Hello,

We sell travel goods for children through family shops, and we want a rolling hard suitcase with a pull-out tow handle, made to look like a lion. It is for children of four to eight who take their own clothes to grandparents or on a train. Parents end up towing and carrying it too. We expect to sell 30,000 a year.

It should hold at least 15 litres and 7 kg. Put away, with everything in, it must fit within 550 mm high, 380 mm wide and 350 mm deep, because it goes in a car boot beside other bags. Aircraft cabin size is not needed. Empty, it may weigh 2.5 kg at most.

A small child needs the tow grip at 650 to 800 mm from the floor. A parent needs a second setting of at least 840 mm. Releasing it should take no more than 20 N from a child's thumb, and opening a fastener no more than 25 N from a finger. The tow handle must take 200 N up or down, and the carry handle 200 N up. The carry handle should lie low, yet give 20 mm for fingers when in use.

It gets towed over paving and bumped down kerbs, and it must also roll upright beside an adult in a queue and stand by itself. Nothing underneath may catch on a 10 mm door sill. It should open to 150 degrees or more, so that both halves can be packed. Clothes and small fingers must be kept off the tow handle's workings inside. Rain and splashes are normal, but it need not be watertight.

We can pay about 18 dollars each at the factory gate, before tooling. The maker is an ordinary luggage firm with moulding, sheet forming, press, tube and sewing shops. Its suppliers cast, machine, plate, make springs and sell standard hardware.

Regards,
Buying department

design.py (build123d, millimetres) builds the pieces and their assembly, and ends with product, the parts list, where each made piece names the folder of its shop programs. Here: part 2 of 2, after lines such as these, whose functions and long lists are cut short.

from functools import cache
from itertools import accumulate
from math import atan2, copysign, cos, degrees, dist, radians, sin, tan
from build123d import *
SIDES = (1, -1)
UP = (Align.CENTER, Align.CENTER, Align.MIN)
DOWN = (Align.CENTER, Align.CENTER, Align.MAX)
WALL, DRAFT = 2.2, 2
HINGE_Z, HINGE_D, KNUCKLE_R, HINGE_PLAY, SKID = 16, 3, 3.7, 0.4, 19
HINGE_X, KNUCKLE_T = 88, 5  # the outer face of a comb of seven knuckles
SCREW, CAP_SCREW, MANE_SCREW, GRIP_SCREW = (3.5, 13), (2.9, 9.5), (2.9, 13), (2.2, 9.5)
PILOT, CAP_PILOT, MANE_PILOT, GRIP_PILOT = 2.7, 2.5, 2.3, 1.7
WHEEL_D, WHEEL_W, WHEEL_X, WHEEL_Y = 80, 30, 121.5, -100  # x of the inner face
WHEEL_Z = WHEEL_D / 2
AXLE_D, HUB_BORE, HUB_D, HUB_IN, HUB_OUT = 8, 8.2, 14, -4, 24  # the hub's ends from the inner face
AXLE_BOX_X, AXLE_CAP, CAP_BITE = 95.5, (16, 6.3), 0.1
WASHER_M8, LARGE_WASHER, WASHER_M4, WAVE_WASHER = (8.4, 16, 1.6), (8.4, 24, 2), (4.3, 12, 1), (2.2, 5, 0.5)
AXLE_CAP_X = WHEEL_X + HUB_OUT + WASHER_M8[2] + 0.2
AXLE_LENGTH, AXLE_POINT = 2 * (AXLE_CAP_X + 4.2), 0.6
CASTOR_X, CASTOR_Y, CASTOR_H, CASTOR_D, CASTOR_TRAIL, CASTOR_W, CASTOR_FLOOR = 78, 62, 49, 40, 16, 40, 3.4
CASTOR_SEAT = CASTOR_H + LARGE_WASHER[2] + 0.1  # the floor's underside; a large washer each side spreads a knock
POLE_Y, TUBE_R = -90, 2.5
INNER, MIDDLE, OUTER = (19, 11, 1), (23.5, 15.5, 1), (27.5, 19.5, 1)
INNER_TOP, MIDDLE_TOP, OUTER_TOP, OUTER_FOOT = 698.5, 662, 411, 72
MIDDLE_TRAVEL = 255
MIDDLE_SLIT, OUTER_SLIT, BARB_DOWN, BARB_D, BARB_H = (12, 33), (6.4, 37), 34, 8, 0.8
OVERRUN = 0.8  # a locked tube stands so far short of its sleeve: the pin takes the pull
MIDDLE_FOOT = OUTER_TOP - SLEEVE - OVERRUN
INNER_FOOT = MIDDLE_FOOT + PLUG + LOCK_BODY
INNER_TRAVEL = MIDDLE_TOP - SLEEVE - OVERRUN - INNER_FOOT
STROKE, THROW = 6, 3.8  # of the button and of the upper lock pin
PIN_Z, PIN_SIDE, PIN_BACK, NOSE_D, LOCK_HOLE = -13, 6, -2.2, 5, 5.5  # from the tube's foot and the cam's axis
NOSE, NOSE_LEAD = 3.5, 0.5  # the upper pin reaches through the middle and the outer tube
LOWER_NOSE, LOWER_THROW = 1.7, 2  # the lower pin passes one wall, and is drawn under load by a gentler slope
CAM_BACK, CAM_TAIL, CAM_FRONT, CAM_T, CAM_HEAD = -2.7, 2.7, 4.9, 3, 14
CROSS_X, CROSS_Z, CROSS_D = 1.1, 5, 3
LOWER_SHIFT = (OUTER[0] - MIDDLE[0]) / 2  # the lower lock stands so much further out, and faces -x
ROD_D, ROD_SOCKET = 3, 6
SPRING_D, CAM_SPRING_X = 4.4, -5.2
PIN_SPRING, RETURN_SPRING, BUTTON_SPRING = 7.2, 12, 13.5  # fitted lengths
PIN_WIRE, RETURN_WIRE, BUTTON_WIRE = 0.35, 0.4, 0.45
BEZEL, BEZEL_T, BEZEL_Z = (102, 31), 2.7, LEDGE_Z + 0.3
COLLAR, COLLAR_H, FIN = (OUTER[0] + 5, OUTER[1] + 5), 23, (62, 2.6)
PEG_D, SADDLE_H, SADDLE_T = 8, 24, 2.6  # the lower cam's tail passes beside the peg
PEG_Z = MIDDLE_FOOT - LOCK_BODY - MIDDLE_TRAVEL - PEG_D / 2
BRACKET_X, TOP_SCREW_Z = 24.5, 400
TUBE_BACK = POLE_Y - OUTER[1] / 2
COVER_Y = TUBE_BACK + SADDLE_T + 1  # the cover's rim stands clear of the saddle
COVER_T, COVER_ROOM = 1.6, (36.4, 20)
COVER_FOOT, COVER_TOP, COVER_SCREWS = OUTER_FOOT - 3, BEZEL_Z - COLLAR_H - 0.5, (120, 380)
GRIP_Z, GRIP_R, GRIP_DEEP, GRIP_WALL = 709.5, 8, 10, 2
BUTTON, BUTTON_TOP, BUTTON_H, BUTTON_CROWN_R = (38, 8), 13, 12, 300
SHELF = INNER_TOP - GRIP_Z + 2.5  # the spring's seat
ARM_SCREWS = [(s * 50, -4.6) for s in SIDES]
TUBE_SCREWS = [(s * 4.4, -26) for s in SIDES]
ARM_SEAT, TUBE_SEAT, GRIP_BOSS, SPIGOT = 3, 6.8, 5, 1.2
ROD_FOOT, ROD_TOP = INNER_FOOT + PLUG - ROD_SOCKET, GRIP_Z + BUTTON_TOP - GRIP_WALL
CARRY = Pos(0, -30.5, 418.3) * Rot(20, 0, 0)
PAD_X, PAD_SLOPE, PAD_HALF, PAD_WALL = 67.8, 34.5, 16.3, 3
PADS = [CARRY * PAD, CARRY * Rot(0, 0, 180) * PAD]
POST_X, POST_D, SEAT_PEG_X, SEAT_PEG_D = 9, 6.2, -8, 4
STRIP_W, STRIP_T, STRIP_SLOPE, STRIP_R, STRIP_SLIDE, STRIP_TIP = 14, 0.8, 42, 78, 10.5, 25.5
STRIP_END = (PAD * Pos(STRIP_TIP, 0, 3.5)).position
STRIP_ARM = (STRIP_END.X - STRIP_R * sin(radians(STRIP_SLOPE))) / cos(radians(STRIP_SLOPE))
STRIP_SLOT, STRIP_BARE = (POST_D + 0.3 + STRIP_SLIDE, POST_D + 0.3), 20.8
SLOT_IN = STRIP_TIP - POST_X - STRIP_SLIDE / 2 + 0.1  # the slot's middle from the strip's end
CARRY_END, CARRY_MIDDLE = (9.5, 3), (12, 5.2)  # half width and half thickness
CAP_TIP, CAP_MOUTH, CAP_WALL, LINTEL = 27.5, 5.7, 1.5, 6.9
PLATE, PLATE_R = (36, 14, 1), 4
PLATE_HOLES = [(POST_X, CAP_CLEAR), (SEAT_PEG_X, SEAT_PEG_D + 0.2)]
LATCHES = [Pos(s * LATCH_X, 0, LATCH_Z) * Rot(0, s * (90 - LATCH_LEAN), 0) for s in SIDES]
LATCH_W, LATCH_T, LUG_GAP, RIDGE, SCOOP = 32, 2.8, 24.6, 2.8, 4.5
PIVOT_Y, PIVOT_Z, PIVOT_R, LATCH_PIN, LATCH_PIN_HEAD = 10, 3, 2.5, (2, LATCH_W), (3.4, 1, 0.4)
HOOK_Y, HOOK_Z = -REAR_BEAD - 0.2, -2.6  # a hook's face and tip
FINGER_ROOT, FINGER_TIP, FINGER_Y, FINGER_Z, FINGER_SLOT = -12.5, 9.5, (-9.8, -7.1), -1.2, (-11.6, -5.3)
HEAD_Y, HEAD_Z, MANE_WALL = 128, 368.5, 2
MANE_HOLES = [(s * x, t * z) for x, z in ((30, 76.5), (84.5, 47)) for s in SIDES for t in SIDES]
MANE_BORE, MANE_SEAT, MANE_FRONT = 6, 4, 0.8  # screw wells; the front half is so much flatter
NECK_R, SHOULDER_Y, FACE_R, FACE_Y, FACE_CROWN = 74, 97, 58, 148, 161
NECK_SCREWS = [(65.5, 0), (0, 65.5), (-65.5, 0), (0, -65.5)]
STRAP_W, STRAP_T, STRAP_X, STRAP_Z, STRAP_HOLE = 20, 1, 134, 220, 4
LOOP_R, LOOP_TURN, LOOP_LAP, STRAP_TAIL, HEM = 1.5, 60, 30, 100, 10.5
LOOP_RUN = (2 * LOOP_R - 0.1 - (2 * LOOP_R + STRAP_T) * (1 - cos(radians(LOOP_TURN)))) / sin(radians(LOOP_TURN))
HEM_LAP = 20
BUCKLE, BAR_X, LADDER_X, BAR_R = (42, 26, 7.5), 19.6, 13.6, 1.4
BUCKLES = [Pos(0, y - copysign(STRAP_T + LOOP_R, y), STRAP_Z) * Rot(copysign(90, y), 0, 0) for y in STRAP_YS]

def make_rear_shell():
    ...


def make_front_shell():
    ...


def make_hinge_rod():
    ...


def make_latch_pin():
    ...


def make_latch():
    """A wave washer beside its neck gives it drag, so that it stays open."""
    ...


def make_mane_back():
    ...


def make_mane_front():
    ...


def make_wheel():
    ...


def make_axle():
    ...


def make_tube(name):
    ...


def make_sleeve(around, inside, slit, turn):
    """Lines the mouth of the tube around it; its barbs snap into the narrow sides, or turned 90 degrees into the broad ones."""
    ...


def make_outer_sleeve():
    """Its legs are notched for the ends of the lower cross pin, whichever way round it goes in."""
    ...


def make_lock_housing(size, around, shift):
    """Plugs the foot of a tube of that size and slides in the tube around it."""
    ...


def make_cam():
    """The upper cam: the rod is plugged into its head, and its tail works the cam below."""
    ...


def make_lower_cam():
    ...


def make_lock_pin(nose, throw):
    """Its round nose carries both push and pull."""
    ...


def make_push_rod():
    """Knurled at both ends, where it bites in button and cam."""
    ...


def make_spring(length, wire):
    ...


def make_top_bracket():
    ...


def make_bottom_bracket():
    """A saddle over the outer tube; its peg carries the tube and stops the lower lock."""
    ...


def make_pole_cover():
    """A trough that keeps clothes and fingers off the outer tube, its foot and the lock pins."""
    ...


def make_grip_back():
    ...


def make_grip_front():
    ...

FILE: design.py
def make_button():
    """From the middle of its lower rim."""
    seat = SHELF + BUTTON_SPRING - BUTTON_TOP + BUTTON_H
    with BuildPart() as button:
        with BuildSketch():
            RectangleRounded(*BUTTON, 3)
        extrude(amount=BUTTON_H + 1, taper=0.6)
        with Locations(Pos(0, 0, BUTTON_H - BUTTON_CROWN_R) * Rot(90, 0, 0)):
            Cylinder(BUTTON_CROWN_R, 2 * BUTTON[1], mode=Mode.INTERSECT)
        fillet(button.faces().sort_by(Axis.Z)[-1].edges(), 1.5)
        with BuildSketch():  # tabs under the grip's wall
            Rectangle(BUTTON[0] + 5, 2)
        extrude(amount=4, taper=1)
        with BuildSketch():  # the hollow, round a boss for the rod
            RectangleRounded(BUTTON[0] - 3, BUTTON[1] - 3, 1.5)
        extrude(amount=BUTTON_H - GRIP_WALL, taper=0.6, mode=Mode.SUBTRACT)
        with BuildSketch(Plane.XY.offset(seat)):
            Circle(3)
        extrude(amount=BUTTON_H - 1 - seat, taper=-0.6)
        with Locations((0, 0, seat)):
            Cylinder(ROD_D / 2 - 0.04, BUTTON_H - GRIP_WALL - seat, align=UP, mode=Mode.SUBTRACT)
    return button.part


# ---------------------------------------------------------------- carry handle

def strip_path():
    slope = radians(STRIP_SLOPE)
    foot = Vector(STRIP_END.X, 0, STRIP_END.Z)
    knee = foot + Vector(-cos(slope), 0, sin(slope)) * STRIP_ARM
    top = Vector(0, 0, knee.Z + STRIP_R * (1 - cos(slope)))
    other = lambda p: Vector(-p.X, 0, p.Z)
    return Wire([Edge.make_line(foot, knee), Edge.make_three_point_arc(knee, top, other(knee)),
                 Edge.make_line(other(knee), other(foot))])


def across_strip(along):
    """The plane across the strip, so far from its right end."""
    path = strip_path()
    return Plane(path @ (along / path.length), x_dir=(0, 1, 0), z_dir=path % (along / path.length))


def strip_arch():
    with BuildPart() as arch:
        with BuildSketch(across_strip(0)):
            Rectangle(STRIP_W, STRIP_T)
        sweep(path=strip_path())
    return arch.part


def make_carry_strip():
    with BuildPart() as strip:
        add(strip_arch())
        for end in (across_strip(SLOT_IN), across_strip(strip_path().length - SLOT_IN)):
            with BuildSketch(Plane(end.origin, x_dir=end.z_dir, z_dir=end.y_dir)):
                SlotOverall(*STRIP_SLOT)
            extrude(amount=STRIP_T, both=True, mode=Mode.SUBTRACT)
    return strip.part


def carry_grip_form():
    length = strip_path().length - 2 * STRIP_BARE
    with BuildPart() as form:
        for k in range(13):
            swelling = sin(radians(15 * k)) ** 2
            with BuildSketch(across_strip(STRIP_BARE + length * k / 12)):
                Ellipse(*[end + (middle - end) * swelling for end, middle in zip(CARRY_END, CARRY_MIDDLE)])
        loft()
        fillet([e for f in form.faces().filter_by(GeomType.PLANE) for e in f.edges()], 0.7)
    return form.part


def make_carry_grip():
    with BuildPart() as grip:
        add(carry_grip_form())
        add(strip_arch(), mode=Mode.SUBTRACT)
    return grip.part


def cap_form(inset):
    """The cap's wedge, or with its wall as inset the hollow under it."""
    with BuildPart() as form:
        with BuildSketch():
            Polygon((4, inset - 16), (CAP_TIP - inset, inset - 12), (CAP_TIP - inset, 12 - inset), (4, 16 - inset), align=None)
        extrude(amount=12, taper=3)
        with BuildSketch(Plane.XZ):
            Polygon((0, 0), (29 - inset, 0), (28.5 - inset, 4.5 - inset / 2), (25.5 - inset / 2, 6.8 - inset), (0, 11.8 - inset), align=None)
        extrude(amount=20, both=True, mode=Mode.INTERSECT)
    return form.part


def cap_hollow():
    """The room under the cap, which leaves a lintel over the strip at its mouth."""
    with BuildPart() as hollow:
        add(cap_form(CAP_WALL))
        with Locations((CAP_MOUTH + CAP_WALL / 2, 0, LINTEL)):
            Box(CAP_WALL, 40, 6, align=UP, mode=Mode.SUBTRACT)
        with Locations((0, 0, LINTEL)):
            Box(2 * CAP_MOUTH, 2 * CARRY_END[0] + 1.4, 6, align=UP, mode=Mode.SUBTRACT)
    return hollow.part


def make_handle_cap(side):
    """A long cheek runs on along the front of the grip."""
    with BuildPart() as cap:
        add(cap_form(0))
        with BuildPart():
            with BuildSketch(Plane.XZ):
                Polygon((6, 0), (6, 10.4), (-21.5, 17), (-22.5, 0), align=None)
            extrude(amount=17, both=True)
            with BuildSketch(Plane.YZ):
                Polygon((side * 13.4, 0), (side * 15.7, 0), (side * 15.1, 17), (side * 13.8, 17), align=None)
            extrude(amount=25, both=True, mode=Mode.INTERSECT)
        add(cap_hollow(), mode=Mode.SUBTRACT)
        Box(2 * CAP_MOUTH, 2 * CARRY_END[0] + 1.4, 12, align=UP, mode=Mode.SUBTRACT)  # the notch for the grip's end
        foot = Plane.XY.offset(0.2 - PAD_WALL)
        with BuildSketch(foot):  # the post goes through strip, seat and shell
            with Locations((POST_X, 0)):
                Circle(POST_D / 2 - 0.2)
        extrude(amount=12, taper=-1)
        with BuildSketch(foot):
            with Locations((POST_X, 0)):
                Circle(CAP_PILOT / 2)
        extrude(amount=9.5, taper=1, mode=Mode.SUBTRACT)
    return cap.part


def make_handle_seat():
    with BuildPart() as seat:
        with BuildSketch():
            with Locations((-12.1, 0)):
                Rectangle(31.8, 26.4)
        extrude(amount=12, taper=1)
        with BuildSketch(Plane.XZ):
            Polygon((4, 0), (4, 2), (-23.5, 11.5), (-29, 7.5), (-29, 0), align=None)
        extrude(amount=14, both=True, mode=Mode.INTERSECT)
        with BuildSketch(Plane.YZ):  # the trough that the grip lies in
            Polygon((-11, 1.5), (11, 1.5), (11.3, 12), (-11.3, 12), align=None)
        extrude(amount=30, both=True, mode=Mode.SUBTRACT)
        with BuildSketch():  # the tongue that keys the cap and bears the strip
            Polygon((3, -10), (9, -10), (9, 10), (3, 10), align=None)
        extrude(amount=1.5)
        with BuildSketch():
            Polygon((8.5, -13.3), (25.5, -10.4), (25.5, 10.4), (8.5, 13.3), align=None)
        extrude(amount=3, taper=4)
        with Locations((POST_X, 0, 0)):
            Cylinder(POST_D / 2 + 0.1, 3, align=UP, mode=Mode.SUBTRACT)
        with BuildSketch():  # a peg through shell and backing plate
            with Locations((SEAT_PEG_X, 0)):
                Circle(SEAT_PEG_D / 2)
        extrude(amount=-PAD_WALL - PLATE[2], taper=1)
    return seat.part


def make_backing_plate():
    with BuildPart() as plate:
        with BuildSketch():
            with Locations(((POST_X + SEAT_PEG_X) / 2, 0)):
                RectangleRounded(*PLATE[:2], PLATE_R)
            for x, d in PLATE_HOLES:
                with Locations((x, 0)):
                    Circle(d / 2, mode=Mode.SUBTRACT)
        extrude(amount=PLATE[2])
    return plate.part


# ---------------------------------------------------------------- packing straps

def make_strap(bar, lap):
    """Elastic webbing from its loop round the buckle's bar to its end, which is doubled and sewn under the screw."""
    r, reach = LOOP_R + STRAP_T / 2, STRAP_X - bar
    with BuildPart() as strap:
        with BuildSketch(Plane.XZ):
            with BuildLine():
                run = Line((0, -r), (reach + HEM, -r))
                for end, way, length in ((run @ 0, -1, lap), (run @ 1, 1, HEM_LAP)):
                    loop = JernArc(end, (way, 0), r, way * (180 + LOOP_TURN))
                    fall = PolarLine(loop @ 1, LOOP_RUN, direction=loop % 1)
                    ease = JernArc(fall @ 1, fall % 1, r, -way * LOOP_TURN)
                    PolarLine(ease @ 1, length, direction=ease % 1)
            trace(line_width=STRAP_T)
        extrude(amount=STRAP_W / 2, both=True)
        with Locations((reach, 0, -r)):
            Cylinder(STRAP_HOLE / 2, 4 * STRAP_T, mode=Mode.SUBTRACT)
    return strap.part


# ---------------------------------------------------------------- bought parts

def make_screw(d, length):
    with BuildPart() as screw:
        with BuildSketch(Plane.XZ):
            Polygon((0, -length), (0.1 * d, -length), (d / 2, 0.8 * d - length), (d / 2, 0), (0.95 * d, 0), (0.95 * d, 0.48 * d),
                    (0.63 * d, 0.83 * d), (0, 0.83 * d), align=None)
        revolve(axis=Axis.Z)
        with Locations((0, 0, 0.83 * d)):
            Box(d, 0.22 * d, 0.45 * d, align=DOWN, mode=Mode.SUBTRACT)
            Box(0.22 * d, d, 0.45 * d, align=DOWN, mode=Mode.SUBTRACT)
    return screw.part


def make_ring(bore, outside, length):
    with BuildPart() as ring:
        Cylinder(outside / 2, length, align=UP)
        Hole(bore / 2)
    return ring.part


def make_axle_cap():
    """A domed cap with the toothed washer in it that bites on the axle."""
    (d, h), r = AXLE_CAP, (AXLE_D - CAP_BITE) / 2
    with BuildPart() as cap:
        with BuildSketch(Plane.XZ):
            with BuildLine():
                Polyline((0, h), (0, h - 0.4), (r + 0.4, h - 1.5), (d / 2 - 0.4, 2), (d / 2 - 0.4, 0.3), (r, 1.4), (r, 1.1),
                         (d / 2 - 0.7, 0), (d / 2, 0), (d / 2, 2.2))
                TangentArc((0, h), (d / 2, 2.2), tangent=(1, 0))
            make_face()
        revolve(axis=Axis.Z)
    return cap.part


def make_dome_nut():
    with BuildPart() as nut:
        with BuildSketch():
            RegularPolygon(6.5, 6, major_radius=False)
        extrude(amount=6.4)
        Cylinder(6.15, 16, align=UP)
        fillet(nut.edges().sort_by(Axis.Z)[-1], 6)
        Cylinder(4, 9.6, align=UP, mode=Mode.SUBTRACT)
    return nut.part

def make_castor_stem():
    with BuildPart() as stem:
        Cylinder(4, 15, align=UP)  # M8
        chamfer(stem.edges().sort_by(Axis.Z)[-1], 1)
        with BuildSketch():
            RegularPolygon(6.4, 6, major_radius=False)
        extrude(amount=-3)
        Cylinder(3.5, 21, align=DOWN)
    return stem.part


CASTOR_AXLE = Pos(CASTOR_TRAIL, 0, CASTOR_D / 2 - CASTOR_H) * Rot(90, 0, 0)


def make_castor_hood():
    with BuildPart() as hood:
        with BuildSketch(Plane(CASTOR_AXLE)):
            Circle(CASTOR_D / 2 + 3)
            Rectangle(60, 30, rotation=35, align=(Align.CENTER, Align.MAX), mode=Mode.SUBTRACT)
        extrude(amount=CASTOR_W / 2 - 0.5, both=True)
        fillet(hood.edges().filter_by(GeomType.CIRCLE), 1.5)
        with Locations((0, 0, -3.2)):
            Cylinder(8.5, 20, align=DOWN)
        with Locations(CASTOR_AXLE):
            Cylinder(12, 14)
            with Locations((0, 0, 13.5), (0, 0, -13.5)):
                Cylinder(CASTOR_D / 2 + 1, 13, mode=Mode.SUBTRACT)
            Cylinder(3, CASTOR_W - 8)
        Cylinder(3.6, 21.2, align=DOWN, mode=Mode.SUBTRACT)
        with Locations((0, 0, 12 - CASTOR_H)):  # it ends 12 mm up, clear of a door sill
            Box(100, 100, 20, align=DOWN, mode=Mode.SUBTRACT)
    return hood.part


def make_castor_wheel(side):
    with BuildPart() as wheel:
        with Locations((0, 0, CASTOR_W / 2)):
            Cylinder(CASTOR_D / 2, 12.7, align=DOWN)
            fillet(wheel.edges().filter_by(GeomType.CIRCLE), 2.5)
            Cylinder(14.4, 3, mode=Mode.SUBTRACT)
            Cylinder(4.8, 3, align=DOWN)
        Cylinder(3.1, CASTOR_W - 7.8, mode=Mode.SUBTRACT)
    return wheel.part.transformed(rotate=(-90 * side, 0, 0), offset=CASTOR_AXLE.position)


def buckle_half(length, side, bars):
    """A half of the buckle from its end inward, with its strap bars as x, y and z."""
    with BuildPart() as half:
        with Locations((side * (BUCKLE[0] - length) / 2, 0)):
            Box(length, *BUCKLE[1:])
        fillet(half.edges().filter_by(Axis.Z), 2)
        with Locations(*bars):
            Box(9.2, STRAP_W + 1, 2 * BUCKLE[2], mode=Mode.SUBTRACT)
            Cylinder(BAR_R, STRAP_W + 1, rotation=(90, 0, 0))
    return half.part


def make_buckle_socket():
    with BuildPart() as socket:
        add(buckle_half(27, -1, [(-BAR_X, 0, 0)]))
        with Locations((-3.5, 0)):
            Box(19, 21.8, 4.9, mode=Mode.SUBTRACT)
            Box(9, BUCKLE[1], 4.9, mode=Mode.SUBTRACT)
    return socket.part


def make_buckle_plug():
    with BuildPart() as plug:
        add(buckle_half(14.9, 1, [(LADDER_X, 0, 0), (BAR_X, 0, 1.1)]))  # the outer bar nips the strap's tail
        with BuildSketch():
            Polygon((7, 8.4), (7, 10.7), (0.8, 10.7), (0.8, 13), (-5, 12), (-11, 6.5), (-11, 4.5), (-4, 8.4), align=None)
            mirror(about=Plane.XZ)
        extrude(amount=2.25, both=True)
    return plug.part


if __name__ == "__main__":
    def facing(x, y, z, way):
        """A place whose z points along way."""
        return Plane((x, y, z), z_dir=way).location

    def pole(z, x=0):
        return Pos(x, POLE_Y, z)

    front, back = (0, 1, 0), (0, -1, 0)
    axles = lambda x: [Pos(s * x, WHEEL_Y, WHEEL_Z) * Rot(0, s * 90, 0) for s in SIDES]
    castors = [Pos(s * CASTOR_X, CASTOR_Y, CASTOR_H) * Rot(0, 0, 90) for s in SIDES]
    locks = [pole(INNER_FOOT), pole(MIDDLE_FOOT, -LOWER_SHIFT) * Rot(0, 0, 180)]
    head, grip = Pos(0, HEAD_Y, HEAD_Z), pole(GRIP_Z)
    pin_seat = Pos(PIN_BACK - PIN_SPRING, 0, PIN_Z) * Rot(0, 90, 0)
    button_seat, return_seat = pole(GRIP_Z + SHELF), locks[1] * Pos(CAM_SPRING_X, 0, CAM_HEAD - RETURN_SPRING)
    cross = lambda at, length: at * facing(CROSS_X, -length / 2, CROSS_Z, front)
    over_floor = CASTOR_SEAT - CASTOR_H + CASTOR_FLOOR + 0.1
    pivots = lambda x: [at * facing(x, PIVOT_Y, PIVOT_Z, (1, 0, 0)) for at in LATCHES]
    anchors = [at * Pos(s * STRAP_X, 0, STRAP_T + 0.1 - LOOP_R) for at in BUCKLES for s in SIDES]
    screws = [facing(s * BRACKET_X, y, z, front) for y, z in (
        (POLE_Y + FIN[1] / 2, TOP_SCREW_Z), (TUBE_BACK + SADDLE_T, PEG_Z),
        *[(COVER_Y + COVER_T, z) for z in COVER_SCREWS]) for s in SIDES]
    screws += [at * Pos(0, 0, WASHER_M4[2]) for at in anchors]
    screws += [facing(x, SHOULDER_Y - WALL, HEAD_Z + z, back) for x, z in NECK_SCREWS]
    grip_screws = [grip * facing(x, y, z, front) for spots, y in ((ARM_SCREWS, ARM_SEAT), (TUBE_SCREWS, TUBE_SEAT)) for x, z in spots]
    under_pad = -PAD_WALL - PLATE[2]
    washer_seats = axles(WHEEL_X + HUB_IN - 0.3 - WASHER_M8[2]) + axles(WHEEL_X + HUB_OUT + 0.2)

    def copies(piece, places):
        return [at * piece for at in places]

    assembly = Compound(children=[
        make_rear_shell(),  # Rear shell-1
        make_front_shell(),  # Front shell-1
        *copies(make_hinge_rod(), [facing(s * HINGE_X, 0, HINGE_Z, (s, 0, 0)) for s in SIDES]),  # Hinge rod
        *copies(make_latch(), LATCHES),  # Latch
        *copies(make_latch_pin(), pivots(LATCH_W / 2)),  # Latch pin
        *copies(make_ring(*WAVE_WASHER), pivots(LUG_GAP / 2 - WAVE_WASHER[2])),  # Wave washer
        head * make_mane_back(),  # Mane back-1
        head * make_mane_front(),  # Mane front-1
        *copies(make_screw(*MANE_SCREW), [head * facing(x, -MANE_SEAT, z, back) for x, z in MANE_HOLES]),  # Mane screw
        *copies(make_wheel(), axles(WHEEL_X)),  # Wheel
        axles(-AXLE_LENGTH / 2)[0] * make_axle(),  # Axle-1
        *copies(make_ring(*WASHER_M8), washer_seats),  # Washer
        *copies(make_axle_cap(), axles(AXLE_CAP_X)),  # Axle cap
        *copies(make_castor_stem(), castors),  # Castor stem
        *copies(make_castor_hood(), castors),  # Castor hood
        *copies(make_castor_wheel(1), castors),  # Castor left wheel
        *copies(make_castor_wheel(-1), castors),  # Castor right wheel
        *copies(make_ring(*LARGE_WASHER), [at * Pos(0, 0, z) for z in (0, over_floor) for at in castors]),  # Castor washer
        *copies(make_dome_nut(), [at * Pos(0, 0, over_floor + LARGE_WASHER[2]) for at in castors]),  # Castor nut
        pole(BEZEL_Z) * make_top_bracket(),  # Top bracket-1
        Pos(0, TUBE_BACK, PEG_Z) * make_bottom_bracket(),  # Bottom bracket-1
        Pos(0, COVER_Y, 0) * make_pole_cover(),  # Pole cover-1
        pole(OUTER_FOOT) * make_tube("outer"),  # Outer tube-1
        pole(MIDDLE_FOOT) * make_tube("middle"),  # Middle tube-1
        pole(INNER_FOOT) * make_tube("inner"),  # Inner tube-1
        pole(OUTER_TOP) * make_outer_sleeve(),  # Outer sleeve-1
        pole(MIDDLE_TOP) * make_sleeve(MIDDLE, INNER, MIDDLE_SLIT, 0),  # Middle sleeve-1
        pole(INNER_FOOT) * make_lock_housing(INNER, MIDDLE, 0),  # Upper lock housing-1
        pole(MIDDLE_FOOT) * Rot(0, 0, 180) * make_lock_housing(MIDDLE, OUTER, LOWER_SHIFT),  # Lower lock housing-1
        locks[0] * make_cam(),  # Cam-1
        locks[1] * make_lower_cam(),  # Lower cam-1
        locks[0] * Pos(0, 0, PIN_Z) * make_lock_pin(NOSE, THROW),  # Lock pin-1
        locks[1] * Pos(0, 0, PIN_Z) * make_lock_pin(LOWER_NOSE, LOWER_THROW),  # Lower lock pin-1
        *copies(make_spring(PIN_SPRING, PIN_WIRE), [at * pin_seat for at in locks]),  # Pin spring
        return_seat * make_spring(RETURN_SPRING, RETURN_WIRE),  # Return spring-1
        button_seat * make_spring(BUTTON_SPRING, BUTTON_WIRE),  # Button spring-1
        cross(locks[0], 12) * make_ring(1.8, CROSS_D, 12),  # Upper cross pin-1
        cross(locks[1], 16) * make_ring(1.8, CROSS_D, 16),  # Lower cross pin-1
        pole(ROD_FOOT) * make_push_rod(),  # Push rod-1
        pole(GRIP_Z + BUTTON_TOP - BUTTON_H) * make_button(),  # Button-1
        grip * make_grip_back(),  # Grip back-1
        grip * make_grip_front(),  # Grip front-1
        *copies(make_screw(*GRIP_SCREW), grip_screws),  # Grip screw
        CARRY * make_carry_strip(),  # Carry strip-1
        CARRY * make_carry_grip(),  # Carry grip-1
        *copies(make_handle_seat(), PADS),  # Handle seat
        PADS[0] * make_handle_cap(1),  # Right handle cap-1
        PADS[1] * make_handle_cap(-1),  # Left handle cap-1
        *copies(make_backing_plate(), [at * Pos(0, 0, under_pad) for at in PADS]),  # Backing plate
        *copies(make_screw(*CAP_SCREW), [at * Pos(POST_X, 0, under_pad) * Rot(180, 0, 0) for at in PADS]),  # Cap screw
        *copies(make_strap(BAR_X, LOOP_LAP), [at * Rot(0, 0, 180) * Pos(BAR_X, 0, 0) for at in BUCKLES]),  # Strap
        *copies(make_strap(LADDER_X, STRAP_TAIL), [at * Pos(LADDER_X, 0, 0) for at in BUCKLES]),  # Adjusting strap
        *copies(make_buckle_socket(), BUCKLES),  # Buckle socket
        *copies(make_buckle_plug(), BUCKLES),  # Buckle plug
        *copies(make_ring(*WASHER_M4), anchors),  # Strap washer
        *copies(make_screw(*SCREW), screws),  # Screw
    ])

    def made(folder, material, finish, **more):
        return {"folder": folder, "material": material, "finish": finish, **more}

    def numbered(name, *numbers):
        return [f"{name}-{n}" for n in numbers]

    def put(names, way, travel, **more):
        return {"put": [names] if isinstance(names, str) else names, "from": list(way), "travel": travel, **more}

    def lock_steps(lock, pin, n, way):
        return [{"put": [f"{lock} housing-1"]}, put(f"Pin spring-{n}", way, 30), put(pin, way, 30)]

    def strap_steps(n, way):
        return [{"group": f"straps {n}", "steps": [{"put": [f"Buckle socket-{n}", f"Buckle plug-{n}"]},
                                                   {"put": [f"Strap-{n}", f"Adjusting strap-{n}"], "in_place": "threaded"}]},
                put(f"@straps {n}", way, 80), put(numbered("Strap washer", 2 * n - 1, 2 * n), way, 20),
                put(numbered("Screw", 2 * n + 7, 2 * n + 8), way, 30)]

    def hinge(name, on, at, axis, **more):
        return {"name": name, "type": "hinge", "on": on, "moves": name, "at": list(at), "axis": list(axis), **more}

    def slide(name, on, at, axis, span, **more):
        return {"name": name, "type": "slide", "on": on, "moves": name, "at": list(at), "axis": list(axis), "range": span, **more}

    def spring(copy, seat, length, on, against):
        return {"copy": copy, "from": [on, list(seat.position)], "to": [against, list((seat * Pos(0, 0, length)).position)]}

    up, down, right, left = (0, 0, 1), (0, 0, -1), (1, 0, 0), (-1, 0, 0)
    hands = list(enumerate(("right", "left"), 1))
    rollers = [(f"{hand} castor {side} wheel", f"Castor {side} wheel-{n}", n, hand) for n, hand in hands for _, side in hands]
    normals = [Plane(at).z_dir for at in PADS]
    yellow, brown, black = "#f0d21c plastic", "#99592e plastic", "#2b2b2b plastic"
    castor = {"bought": "twin-wheel castor 40, M8 x 15, 25 kg, hood ends 12 mm off the floor", "material": "pa6", "finish": "black plastic"}
    buckle = {"bought": "packing-strap buckle with adjusting bar, for 20 mm webbing", "material": "pom", "finish": "black plastic", "grams": 2}
    cross_pin = {"material": "spring steel", "finish": "oiled spring steel", "flexible": True}
    neck_screws = numbered("Screw", 13, 14, 15, 16)
    pressed, unlatched = {"button": STROKE}, {"right latch": 90, "left latch": 90}
    lid_open, latch_open, finger_open = 171, 180, 4

    product = {
        "name": "Child's lion trolley case",
        "yearly": 30000,
        "pieces": {
            "Rear shell": made("rear_shell", "PP", yellow),
            "Front shell": made("front_shell", "PP", yellow),
            "Hinge rod": made("hinge_rod", "cold-heading steel C10C", "zinc steel", set=True),
            "Latch": made("latch", "acetal (POM)", brown),
            "Latch pin": made("latch_pin", "cold-heading steel C10C", "zinc steel", set=True),
            "Mane back": made("mane_back", "ABS", brown),
            "Mane front": made("mane_front", "ABS", brown),
            "Wheel": made("wheel", "PA6", black),
            "Axle": made("axle", "steel C45", "zinc steel"),
            "Top bracket": made("top_bracket", "ABS", yellow),
            "Bottom bracket": made("bottom_bracket", "PA6-GF30", black),
            "Pole cover": made("pole_cover", "PP", yellow),
            "Outer tube": made("outer_tube", "aluminium 6063-T6", "#7c7c80 anodised aluminium"),
            "Middle tube": made("middle_tube", "aluminium 6063-T6", "#7c7c80 anodised aluminium"),
            "Inner tube": made("inner_tube", "aluminium 6063-T6", "#7c7c80 anodised aluminium"),
            "Outer sleeve": made("outer_sleeve", "PA6", black),
            "Middle sleeve": made("middle_sleeve", "PA6", black),
            "Upper lock housing": made("upper_lock_housing", "acetal (POM)", black),
            "Lower lock housing": made("lower_lock_housing", "acetal (POM)", black),
            "Cam": made("cam", "PA6", "white plastic"),
            "Lower cam": made("lower_cam", "PA6", "white plastic"),
            "Lock pin": made("lock_pin", "zinc", "zinc"),
            "Lower lock pin": made("lower_lock_pin", "zinc", "zinc"),
            "Pin spring": made("pin_spring", "stainless steel 304", "stainless steel"),
            "Return spring": made("return_spring", "stainless steel 304", "stainless steel"),
            "Button spring": made("button_spring", "stainless steel 304", "stainless steel"),
            "Push rod": made("push_rod", "cold-heading steel C10C", "zinc steel"),
            "Button": made("button", "PA6", yellow),
            "Grip back": made("grip_back", "ABS", yellow),
            "Grip front": made("grip_front", "ABS", yellow),
            "Carry strip": made("carry_strip", "spring steel", "blackened steel", flexible=True),
            "Carry grip": made("carry_grip", "TPE", "#333333 plastic"),
            "Handle seat": made("handle_seat", "PP", black),
            "Right handle cap": made("right_handle_cap", "zinc", "nickel"),
            "Left handle cap": made("left_handle_cap", "zinc", "nickel"),
            "Backing plate": made("backing_plate", "galvanised steel DX51D", "zinc steel"),
            "Strap": made("strap", "fabric", "black fabric"),
            "Adjusting strap": made("adjusting_strap", "fabric", "black fabric"),
            "Screw": {"bought": "TAPPING 3.5x13"},
            "Cap screw": {"bought": "TAPPING 2.9x9.5"},
            "Mane screw": {"bought": "TAPPING 2.9x13", "finish": "blackened steel"},
            "Grip screw": {"bought": "TAPPING 2.2x9.5"},
            "Washer": {"bought": "ISO7089 M8"},
            "Strap washer": {"bought": "large or penny washer ISO7093 M4, 12 x 1, zinc steel", "material": "mild steel",
                             "finish": "zinc steel", "grams": 0.8},
            "Wave washer": {"bought": "light wave spring washer 2.2 x 5 x 0.1, one wave, free height 0.9, 7 N at 0.5",
                            "material": "stainless spring steel 301", "finish": "stainless steel", "grams": 0.02},
            "Axle cap": {"bought": "push-on axle cap 8 mm, domed, steel", "material": "zinc steel", "finish": "chrome", "grams": 1.5},
            "Castor nut": {"bought": "DIN1587 M8"},
            "Castor washer": {"bought": "large or penny washer ISO7093 M8, 24 x 2, zinc steel", "material": "mild steel",
                              "finish": "zinc steel", "grams": 6.2},
            "Castor stem": {**castor, "material": "zinc steel", "finish": "zinc steel", "grams": 14.7,
                            "threads": [{"male": True, "d": 8, "pitch": 1.25, "from": [0, 0, 0], "to": [0, 0, 15]}]},
            "Castor hood": {**castor, "grams": 17.2},
            "Castor left wheel": {**castor, "grams": 8.7},
            "Castor right wheel": {**castor, "grams": 8.7},
            "Upper cross pin": {"bought": "slotted spring pin ISO 8752 3 x 12, heavy duty, 6.32 kN", "grams": 0.4, **cross_pin},
            "Lower cross pin": {"bought": "slotted spring pin ISO 8752 3 x 16, heavy duty, 6.32 kN", "grams": 0.5, **cross_pin},
            "Buckle socket": buckle,
            "Buckle plug": buckle,
        },
        "bodies": {
            "case": ["Rear shell-1"],
            "lid": ["Front shell-1", "Mane back-1", "Mane front-1", *numbered("Mane screw", *range(1, 9)),
                    *neck_screws, *numbered("Latch pin", 1, 2), *numbered("Wave washer", 1, 2), *numbered("Castor stem", 1, 2),
                    *numbered("Castor nut", 1, 2), *numbered("Castor washer", 1, 2, 3, 4), "Strap-2", "Adjusting strap-2",
                    "Buckle socket-2", "Buckle plug-2", *numbered("Strap washer", 3, 4), *numbered("Screw", 11, 12)],
            "middle": ["Middle tube-1", "Middle sleeve-1", "Lower lock housing-1", "Lower cross pin-1", "Pin spring-2",
                       "Return spring-1"],
            "inner": ["Inner tube-1", "Upper lock housing-1", "Upper cross pin-1", "Pin spring-1", "Button spring-1",
                      "Grip back-1", "Grip front-1", *numbered("Grip screw", 1, 2, 3, 4)],
            "button": ["Button-1", "Push rod-1", "Cam-1"],
            "upper pin": ["Lock pin-1"], "lower cam": ["Lower cam-1"], "lower pin": ["Lower lock pin-1"],
            **{f"{hand} {part.lower()}": [f"{part}-{n}"] for n, hand in hands for part in ("Latch", "Wheel", "Castor hood")},
            **{name: [copy] for name, copy, _, _ in rollers},
        },
        "joins": [
            *[[f"Hinge rod-{n}", "Rear shell-1", "stake"] for n in (1, 2)],
            *[[f"Latch pin-{n}", "Front shell-1", "stake"] for n in (1, 2)],
            *[[f"Axle cap-{n}", "Axle-1", "press"] for n in (1, 2)],  # its sprung teeth bite in the rod and hold 900 N
            ["Outer sleeve-1", "Outer tube-1", "snap"], ["Middle sleeve-1", "Middle tube-1", "snap"],
            ["Upper cross pin-1", "Inner tube-1", "press"], ["Lower cross pin-1", "Middle tube-1", "press"],
            ["Push rod-1", "Button-1", "press"], ["Push rod-1", "Cam-1", "press"],
            *[[f"Castor nut-{n}", f"Castor stem-{n}", "glue"] for n in (1, 2)],  # thread locker against the swivel's drag
            ["Carry grip-1", "Carry strip-1", "overmould"],
        ],
        "joints": [
            # stowed, the upper pin holds the middle tube in the outer one; drawn out, the lower pin does
            slide("middle", "case", pole(OUTER_TOP).position, up, [-MIDDLE_TRAVEL, OVERRUN],
                  after={**pressed, "upper pin": THROW, "lower pin": LOWER_THROW}, holds_by=["Lower lock pin-1", "Outer tube-1"]),
            slide("inner", "middle", pole(MIDDLE_TOP).position, up, [0, INNER_TRAVEL + OVERRUN], after={**pressed, "upper pin": THROW},
                  holds_by=["Lock pin-1", "Middle tube-1"]),
            slide("button", "inner", grip.position, down, [0, STROKE]),
            slide("upper pin", "inner", (locks[0] * pin_seat).position, left, [0, THROW]),
            slide("lower cam", "middle", locks[1].position, down, [0, STROKE]),
            slide("lower pin", "middle", (locks[1] * pin_seat).position, right, [0, LOWER_THROW]),
            hinge("lid", "case", (0, 0, HINGE_Z), left, range=[0, lid_open], after=unlatched, lifted=True, holds_by="hand"),
            *[hinge(f"{hand} latch", "lid", (LATCHES[n - 1] * Pos(0, PIVOT_Y, PIVOT_Z)).position, -Plane(LATCHES[n - 1]).x_dir,
                    range=[0, latch_open], after={f"{hand} finger": finger_open}, holds_by=[f"Latch-{n}", "Rear shell-1"])
              for n, hand in hands],
            *[hinge(f"{hand} wheel", "case", axles(WHEEL_X)[n - 1].position, right) for n, hand in hands],
            *[hinge(f"{hand} castor hood", "lid", castors[n - 1].position, up) for n, hand in hands],
            *[hinge(name, f"{hand} castor hood", (castors[n - 1] * CASTOR_AXLE).position, right) for name, _, n, hand in rollers],
        ],

        "limbs": [{"name": f"{hand} finger", "of": f"Latch-{n}", "axis": list(-Plane(LATCHES[n - 1]).z_dir),
                   "at": list((LATCHES[n - 1] * Pos(FINGER_ROOT, sum(FINGER_Y) / 2, PIVOT_Z)).position),
                   "box": [[FINGER_ROOT + 0.1, FINGER_Y[0] - 0.5, FINGER_Z - 0.1], [FINGER_TIP + 0.5, HOOK_Y + 0.1, 6]],
                   "range": [0, finger_open]}
                  for n, hand in hands],
        "stops": [
            {"joint": "middle", "at": OVERRUN, "between": ["Lower lock housing-1", "Outer sleeve-1"]},
            {"joint": "middle", "at": -MIDDLE_TRAVEL, "between": ["Lower lock housing-1", "Bottom bracket-1"]},
            {"joint": "inner", "at": 0, "between": ["Upper lock housing-1", "Lower lock housing-1"]},
            {"joint": "inner", "at": INNER_TRAVEL + OVERRUN, "between": ["Upper lock housing-1", "Middle sleeve-1"]},
            *[{"joint": "button", "at": at, "between": ["Cam-1", "Upper cross pin-1"]} for at in (0, STROKE)],
        ],
        "followers": [
            {"joint": "upper pin", "between": ["Lock pin-1", "Cam-1"], "toward": -1},
            {"joint": "lower cam", "between": ["Lower cam-1", "Cam-1"], "toward": -1},
            {"joint": "lower pin", "between": ["Lower lock pin-1", "Lower cam-1", "Outer tube-1"], "toward": -1},
        ],
        "springs": [
            spring("Button spring-1", button_seat, BUTTON_SPRING, "inner", "button"),
            spring("Return spring-1", return_seat, RETURN_SPRING, "middle", "lower cam"),
            spring("Pin spring-1", locks[0] * pin_seat, PIN_SPRING, "inner", "upper pin"),
            spring("Pin spring-2", locks[1] * pin_seat, PIN_SPRING, "middle", "lower pin"),
        ],
        "rolls": {"along": back, "wheels": [*[[f"{hand} wheel", f"Wheel-{n}"] for n, hand in hands],
                                            *[[name, copy] for name, copy, _, _ in rollers]]},
        "order": [
            {"group": "inner", "steps": [*lock_steps("Upper lock", "Lock pin-1", 1, right), put("Cam-1", up, 60),
                                         put("Push rod-1", up, 20), put("Inner tube-1", up, 320), put("Upper cross pin-1", front, 20)]},
            {"group": "lower lock", "steps": [*lock_steps("Lower lock", "Lower lock pin-1", 2, left), put("Return spring-1", up, 30),
                                              put("Lower cam-1", up, 60)]},
            {"group": "middle", "steps": [{"put": ["Middle tube-1"]}, put("Middle sleeve-1", up, 50)]},
            {"group": "outer", "steps": [{"put": ["Outer tube-1"]}, put("Outer sleeve-1", up, 50)]},
            {"group": "pole", "steps": [
                {"put": ["@inner"]},
                put("@middle", up, 360, aside={"Lock pin-1": [-THROW, 0, 0]}),
                put("@lower lock", down, 30), put("Lower cross pin-1", front, 25),
                put("@outer", up, 660, aside={"Lock pin-1": [-THROW, 0, 0], "Lower lock pin-1": [LOWER_THROW, 0, 0]}),
                put("Top bracket-1", up, 330), put("Button spring-1", up, 30), put("Button-1", up, 20),
                put("Grip back-1", back, 25), put("Grip front-1", front, 25), put(numbered("Grip screw", 1, 2, 3, 4), front, 20)]},
            {"group": "carry", "steps": [{"put": ["Carry strip-1"]}, {"put": ["Carry grip-1"], "in_place": "poured"}]},
            {"group": "mane", "steps": [{"put": ["Mane back-1"]}, put("Mane front-1", front, 20),
                                        put(numbered("Mane screw", *range(1, 9)), back, 45)]},

            {"group": "lid", "steps": [
                {"put": ["Front shell-1"]}, put("@mane", front, 80), put(neck_screws, back, 120),
                *[step for n in (1, 2) for step in (
                    {"group": f"castor {n}", "steps": [
                        {"put": [f"Castor stem-{n}", f"Castor hood-{n}", f"Castor left wheel-{n}", f"Castor right wheel-{n}"]},
                        put(f"Castor washer-{n}", up, 20)]}, put(f"@castor {n}", down, 50))],
                put(numbered("Castor washer", 3, 4), up, 20), put(numbered("Castor nut", 1, 2), up, 20), *strap_steps(2, back)]},
            {"put": ["Rear shell-1"]},
            *[put(f"Handle seat-{n}", way, 20) for n, way in enumerate(normals, 1)],
            put("@carry", Plane(CARRY).z_dir, 50),
            put("Right handle cap-1", normals[0], 30), put("Left handle cap-1", normals[1], 30),
            *[put(f"{part}-{n}", -way, 20) for n, way in enumerate(normals, 1) for part in ("Backing plate", "Cap screw")],
            put("Axle-1", right, 320),
            *[put(name, way, 40) for n, way in ((1, right), (2, left))
              for name in (f"Washer-{n}", f"Wheel-{n}", f"Washer-{n + 2}", f"Axle cap-{n}")],
            put("@pole", up, 400), put(numbered("Screw", 1, 2), front, 30),
            put("Bottom bracket-1", front, 40), put(numbered("Screw", 3, 4), front, 30),
            put("Pole cover-1", front, 40), put(numbered("Screw", 5, 6, 7, 8), front, 30),
            *strap_steps(1, front),
            put("@lid", front, 40), put("Hinge rod-1", right, 60), put("Hinge rod-2", left, 60),
            # each latch is pinned while open and then clicked shut
            *[step for n, at in enumerate(LATCHES, 1) for step in (
                {"put": [f"Latch-{n}"], "path": [[0, -1.4, 0], list(Plane(at).z_dir * 20)]},
                put(f"Wave washer-{n}", Plane(at).z_dir, 15), put(f"Latch pin-{n}", Plane(at).x_dir, 40))],
        ],
        "show": [
            {"move": pressed, "seconds": 0.3}, {"move": {"inner": INNER_TRAVEL}, "seconds": 0.7},
            {"move": {"button": 0}, "seconds": 0.2}, {"move": {"roll": 200}, "seconds": 1},
            {"move": pressed, "seconds": 0.2}, {"move": {"inner": 0}, "seconds": 0.6},
            {"move": {"middle": -MIDDLE_TRAVEL}, "seconds": 0.7}, {"move": {"button": 0}, "seconds": 0.2},
            {"move": {"right finger": finger_open, "left finger": finger_open}, "seconds": 0.2},
            {"move": unlatched, "seconds": 0.5}, {"move": {"lid": 110}, "seconds": 1.4},
        ],
        "carries": [{"on": ["Rear shell-1"], "newtons": 80}],
        "spec": {"size": [335, 308, 722], "grams": 2030,
                 "loads": [{"on": "Carry grip-1", "newtons": 200, "way": up}, {"on": "Grip back-1", "newtons": 200, "way": up},
                           {"on": "Grip back-1", "newtons": 200, "way": down}]},
    }
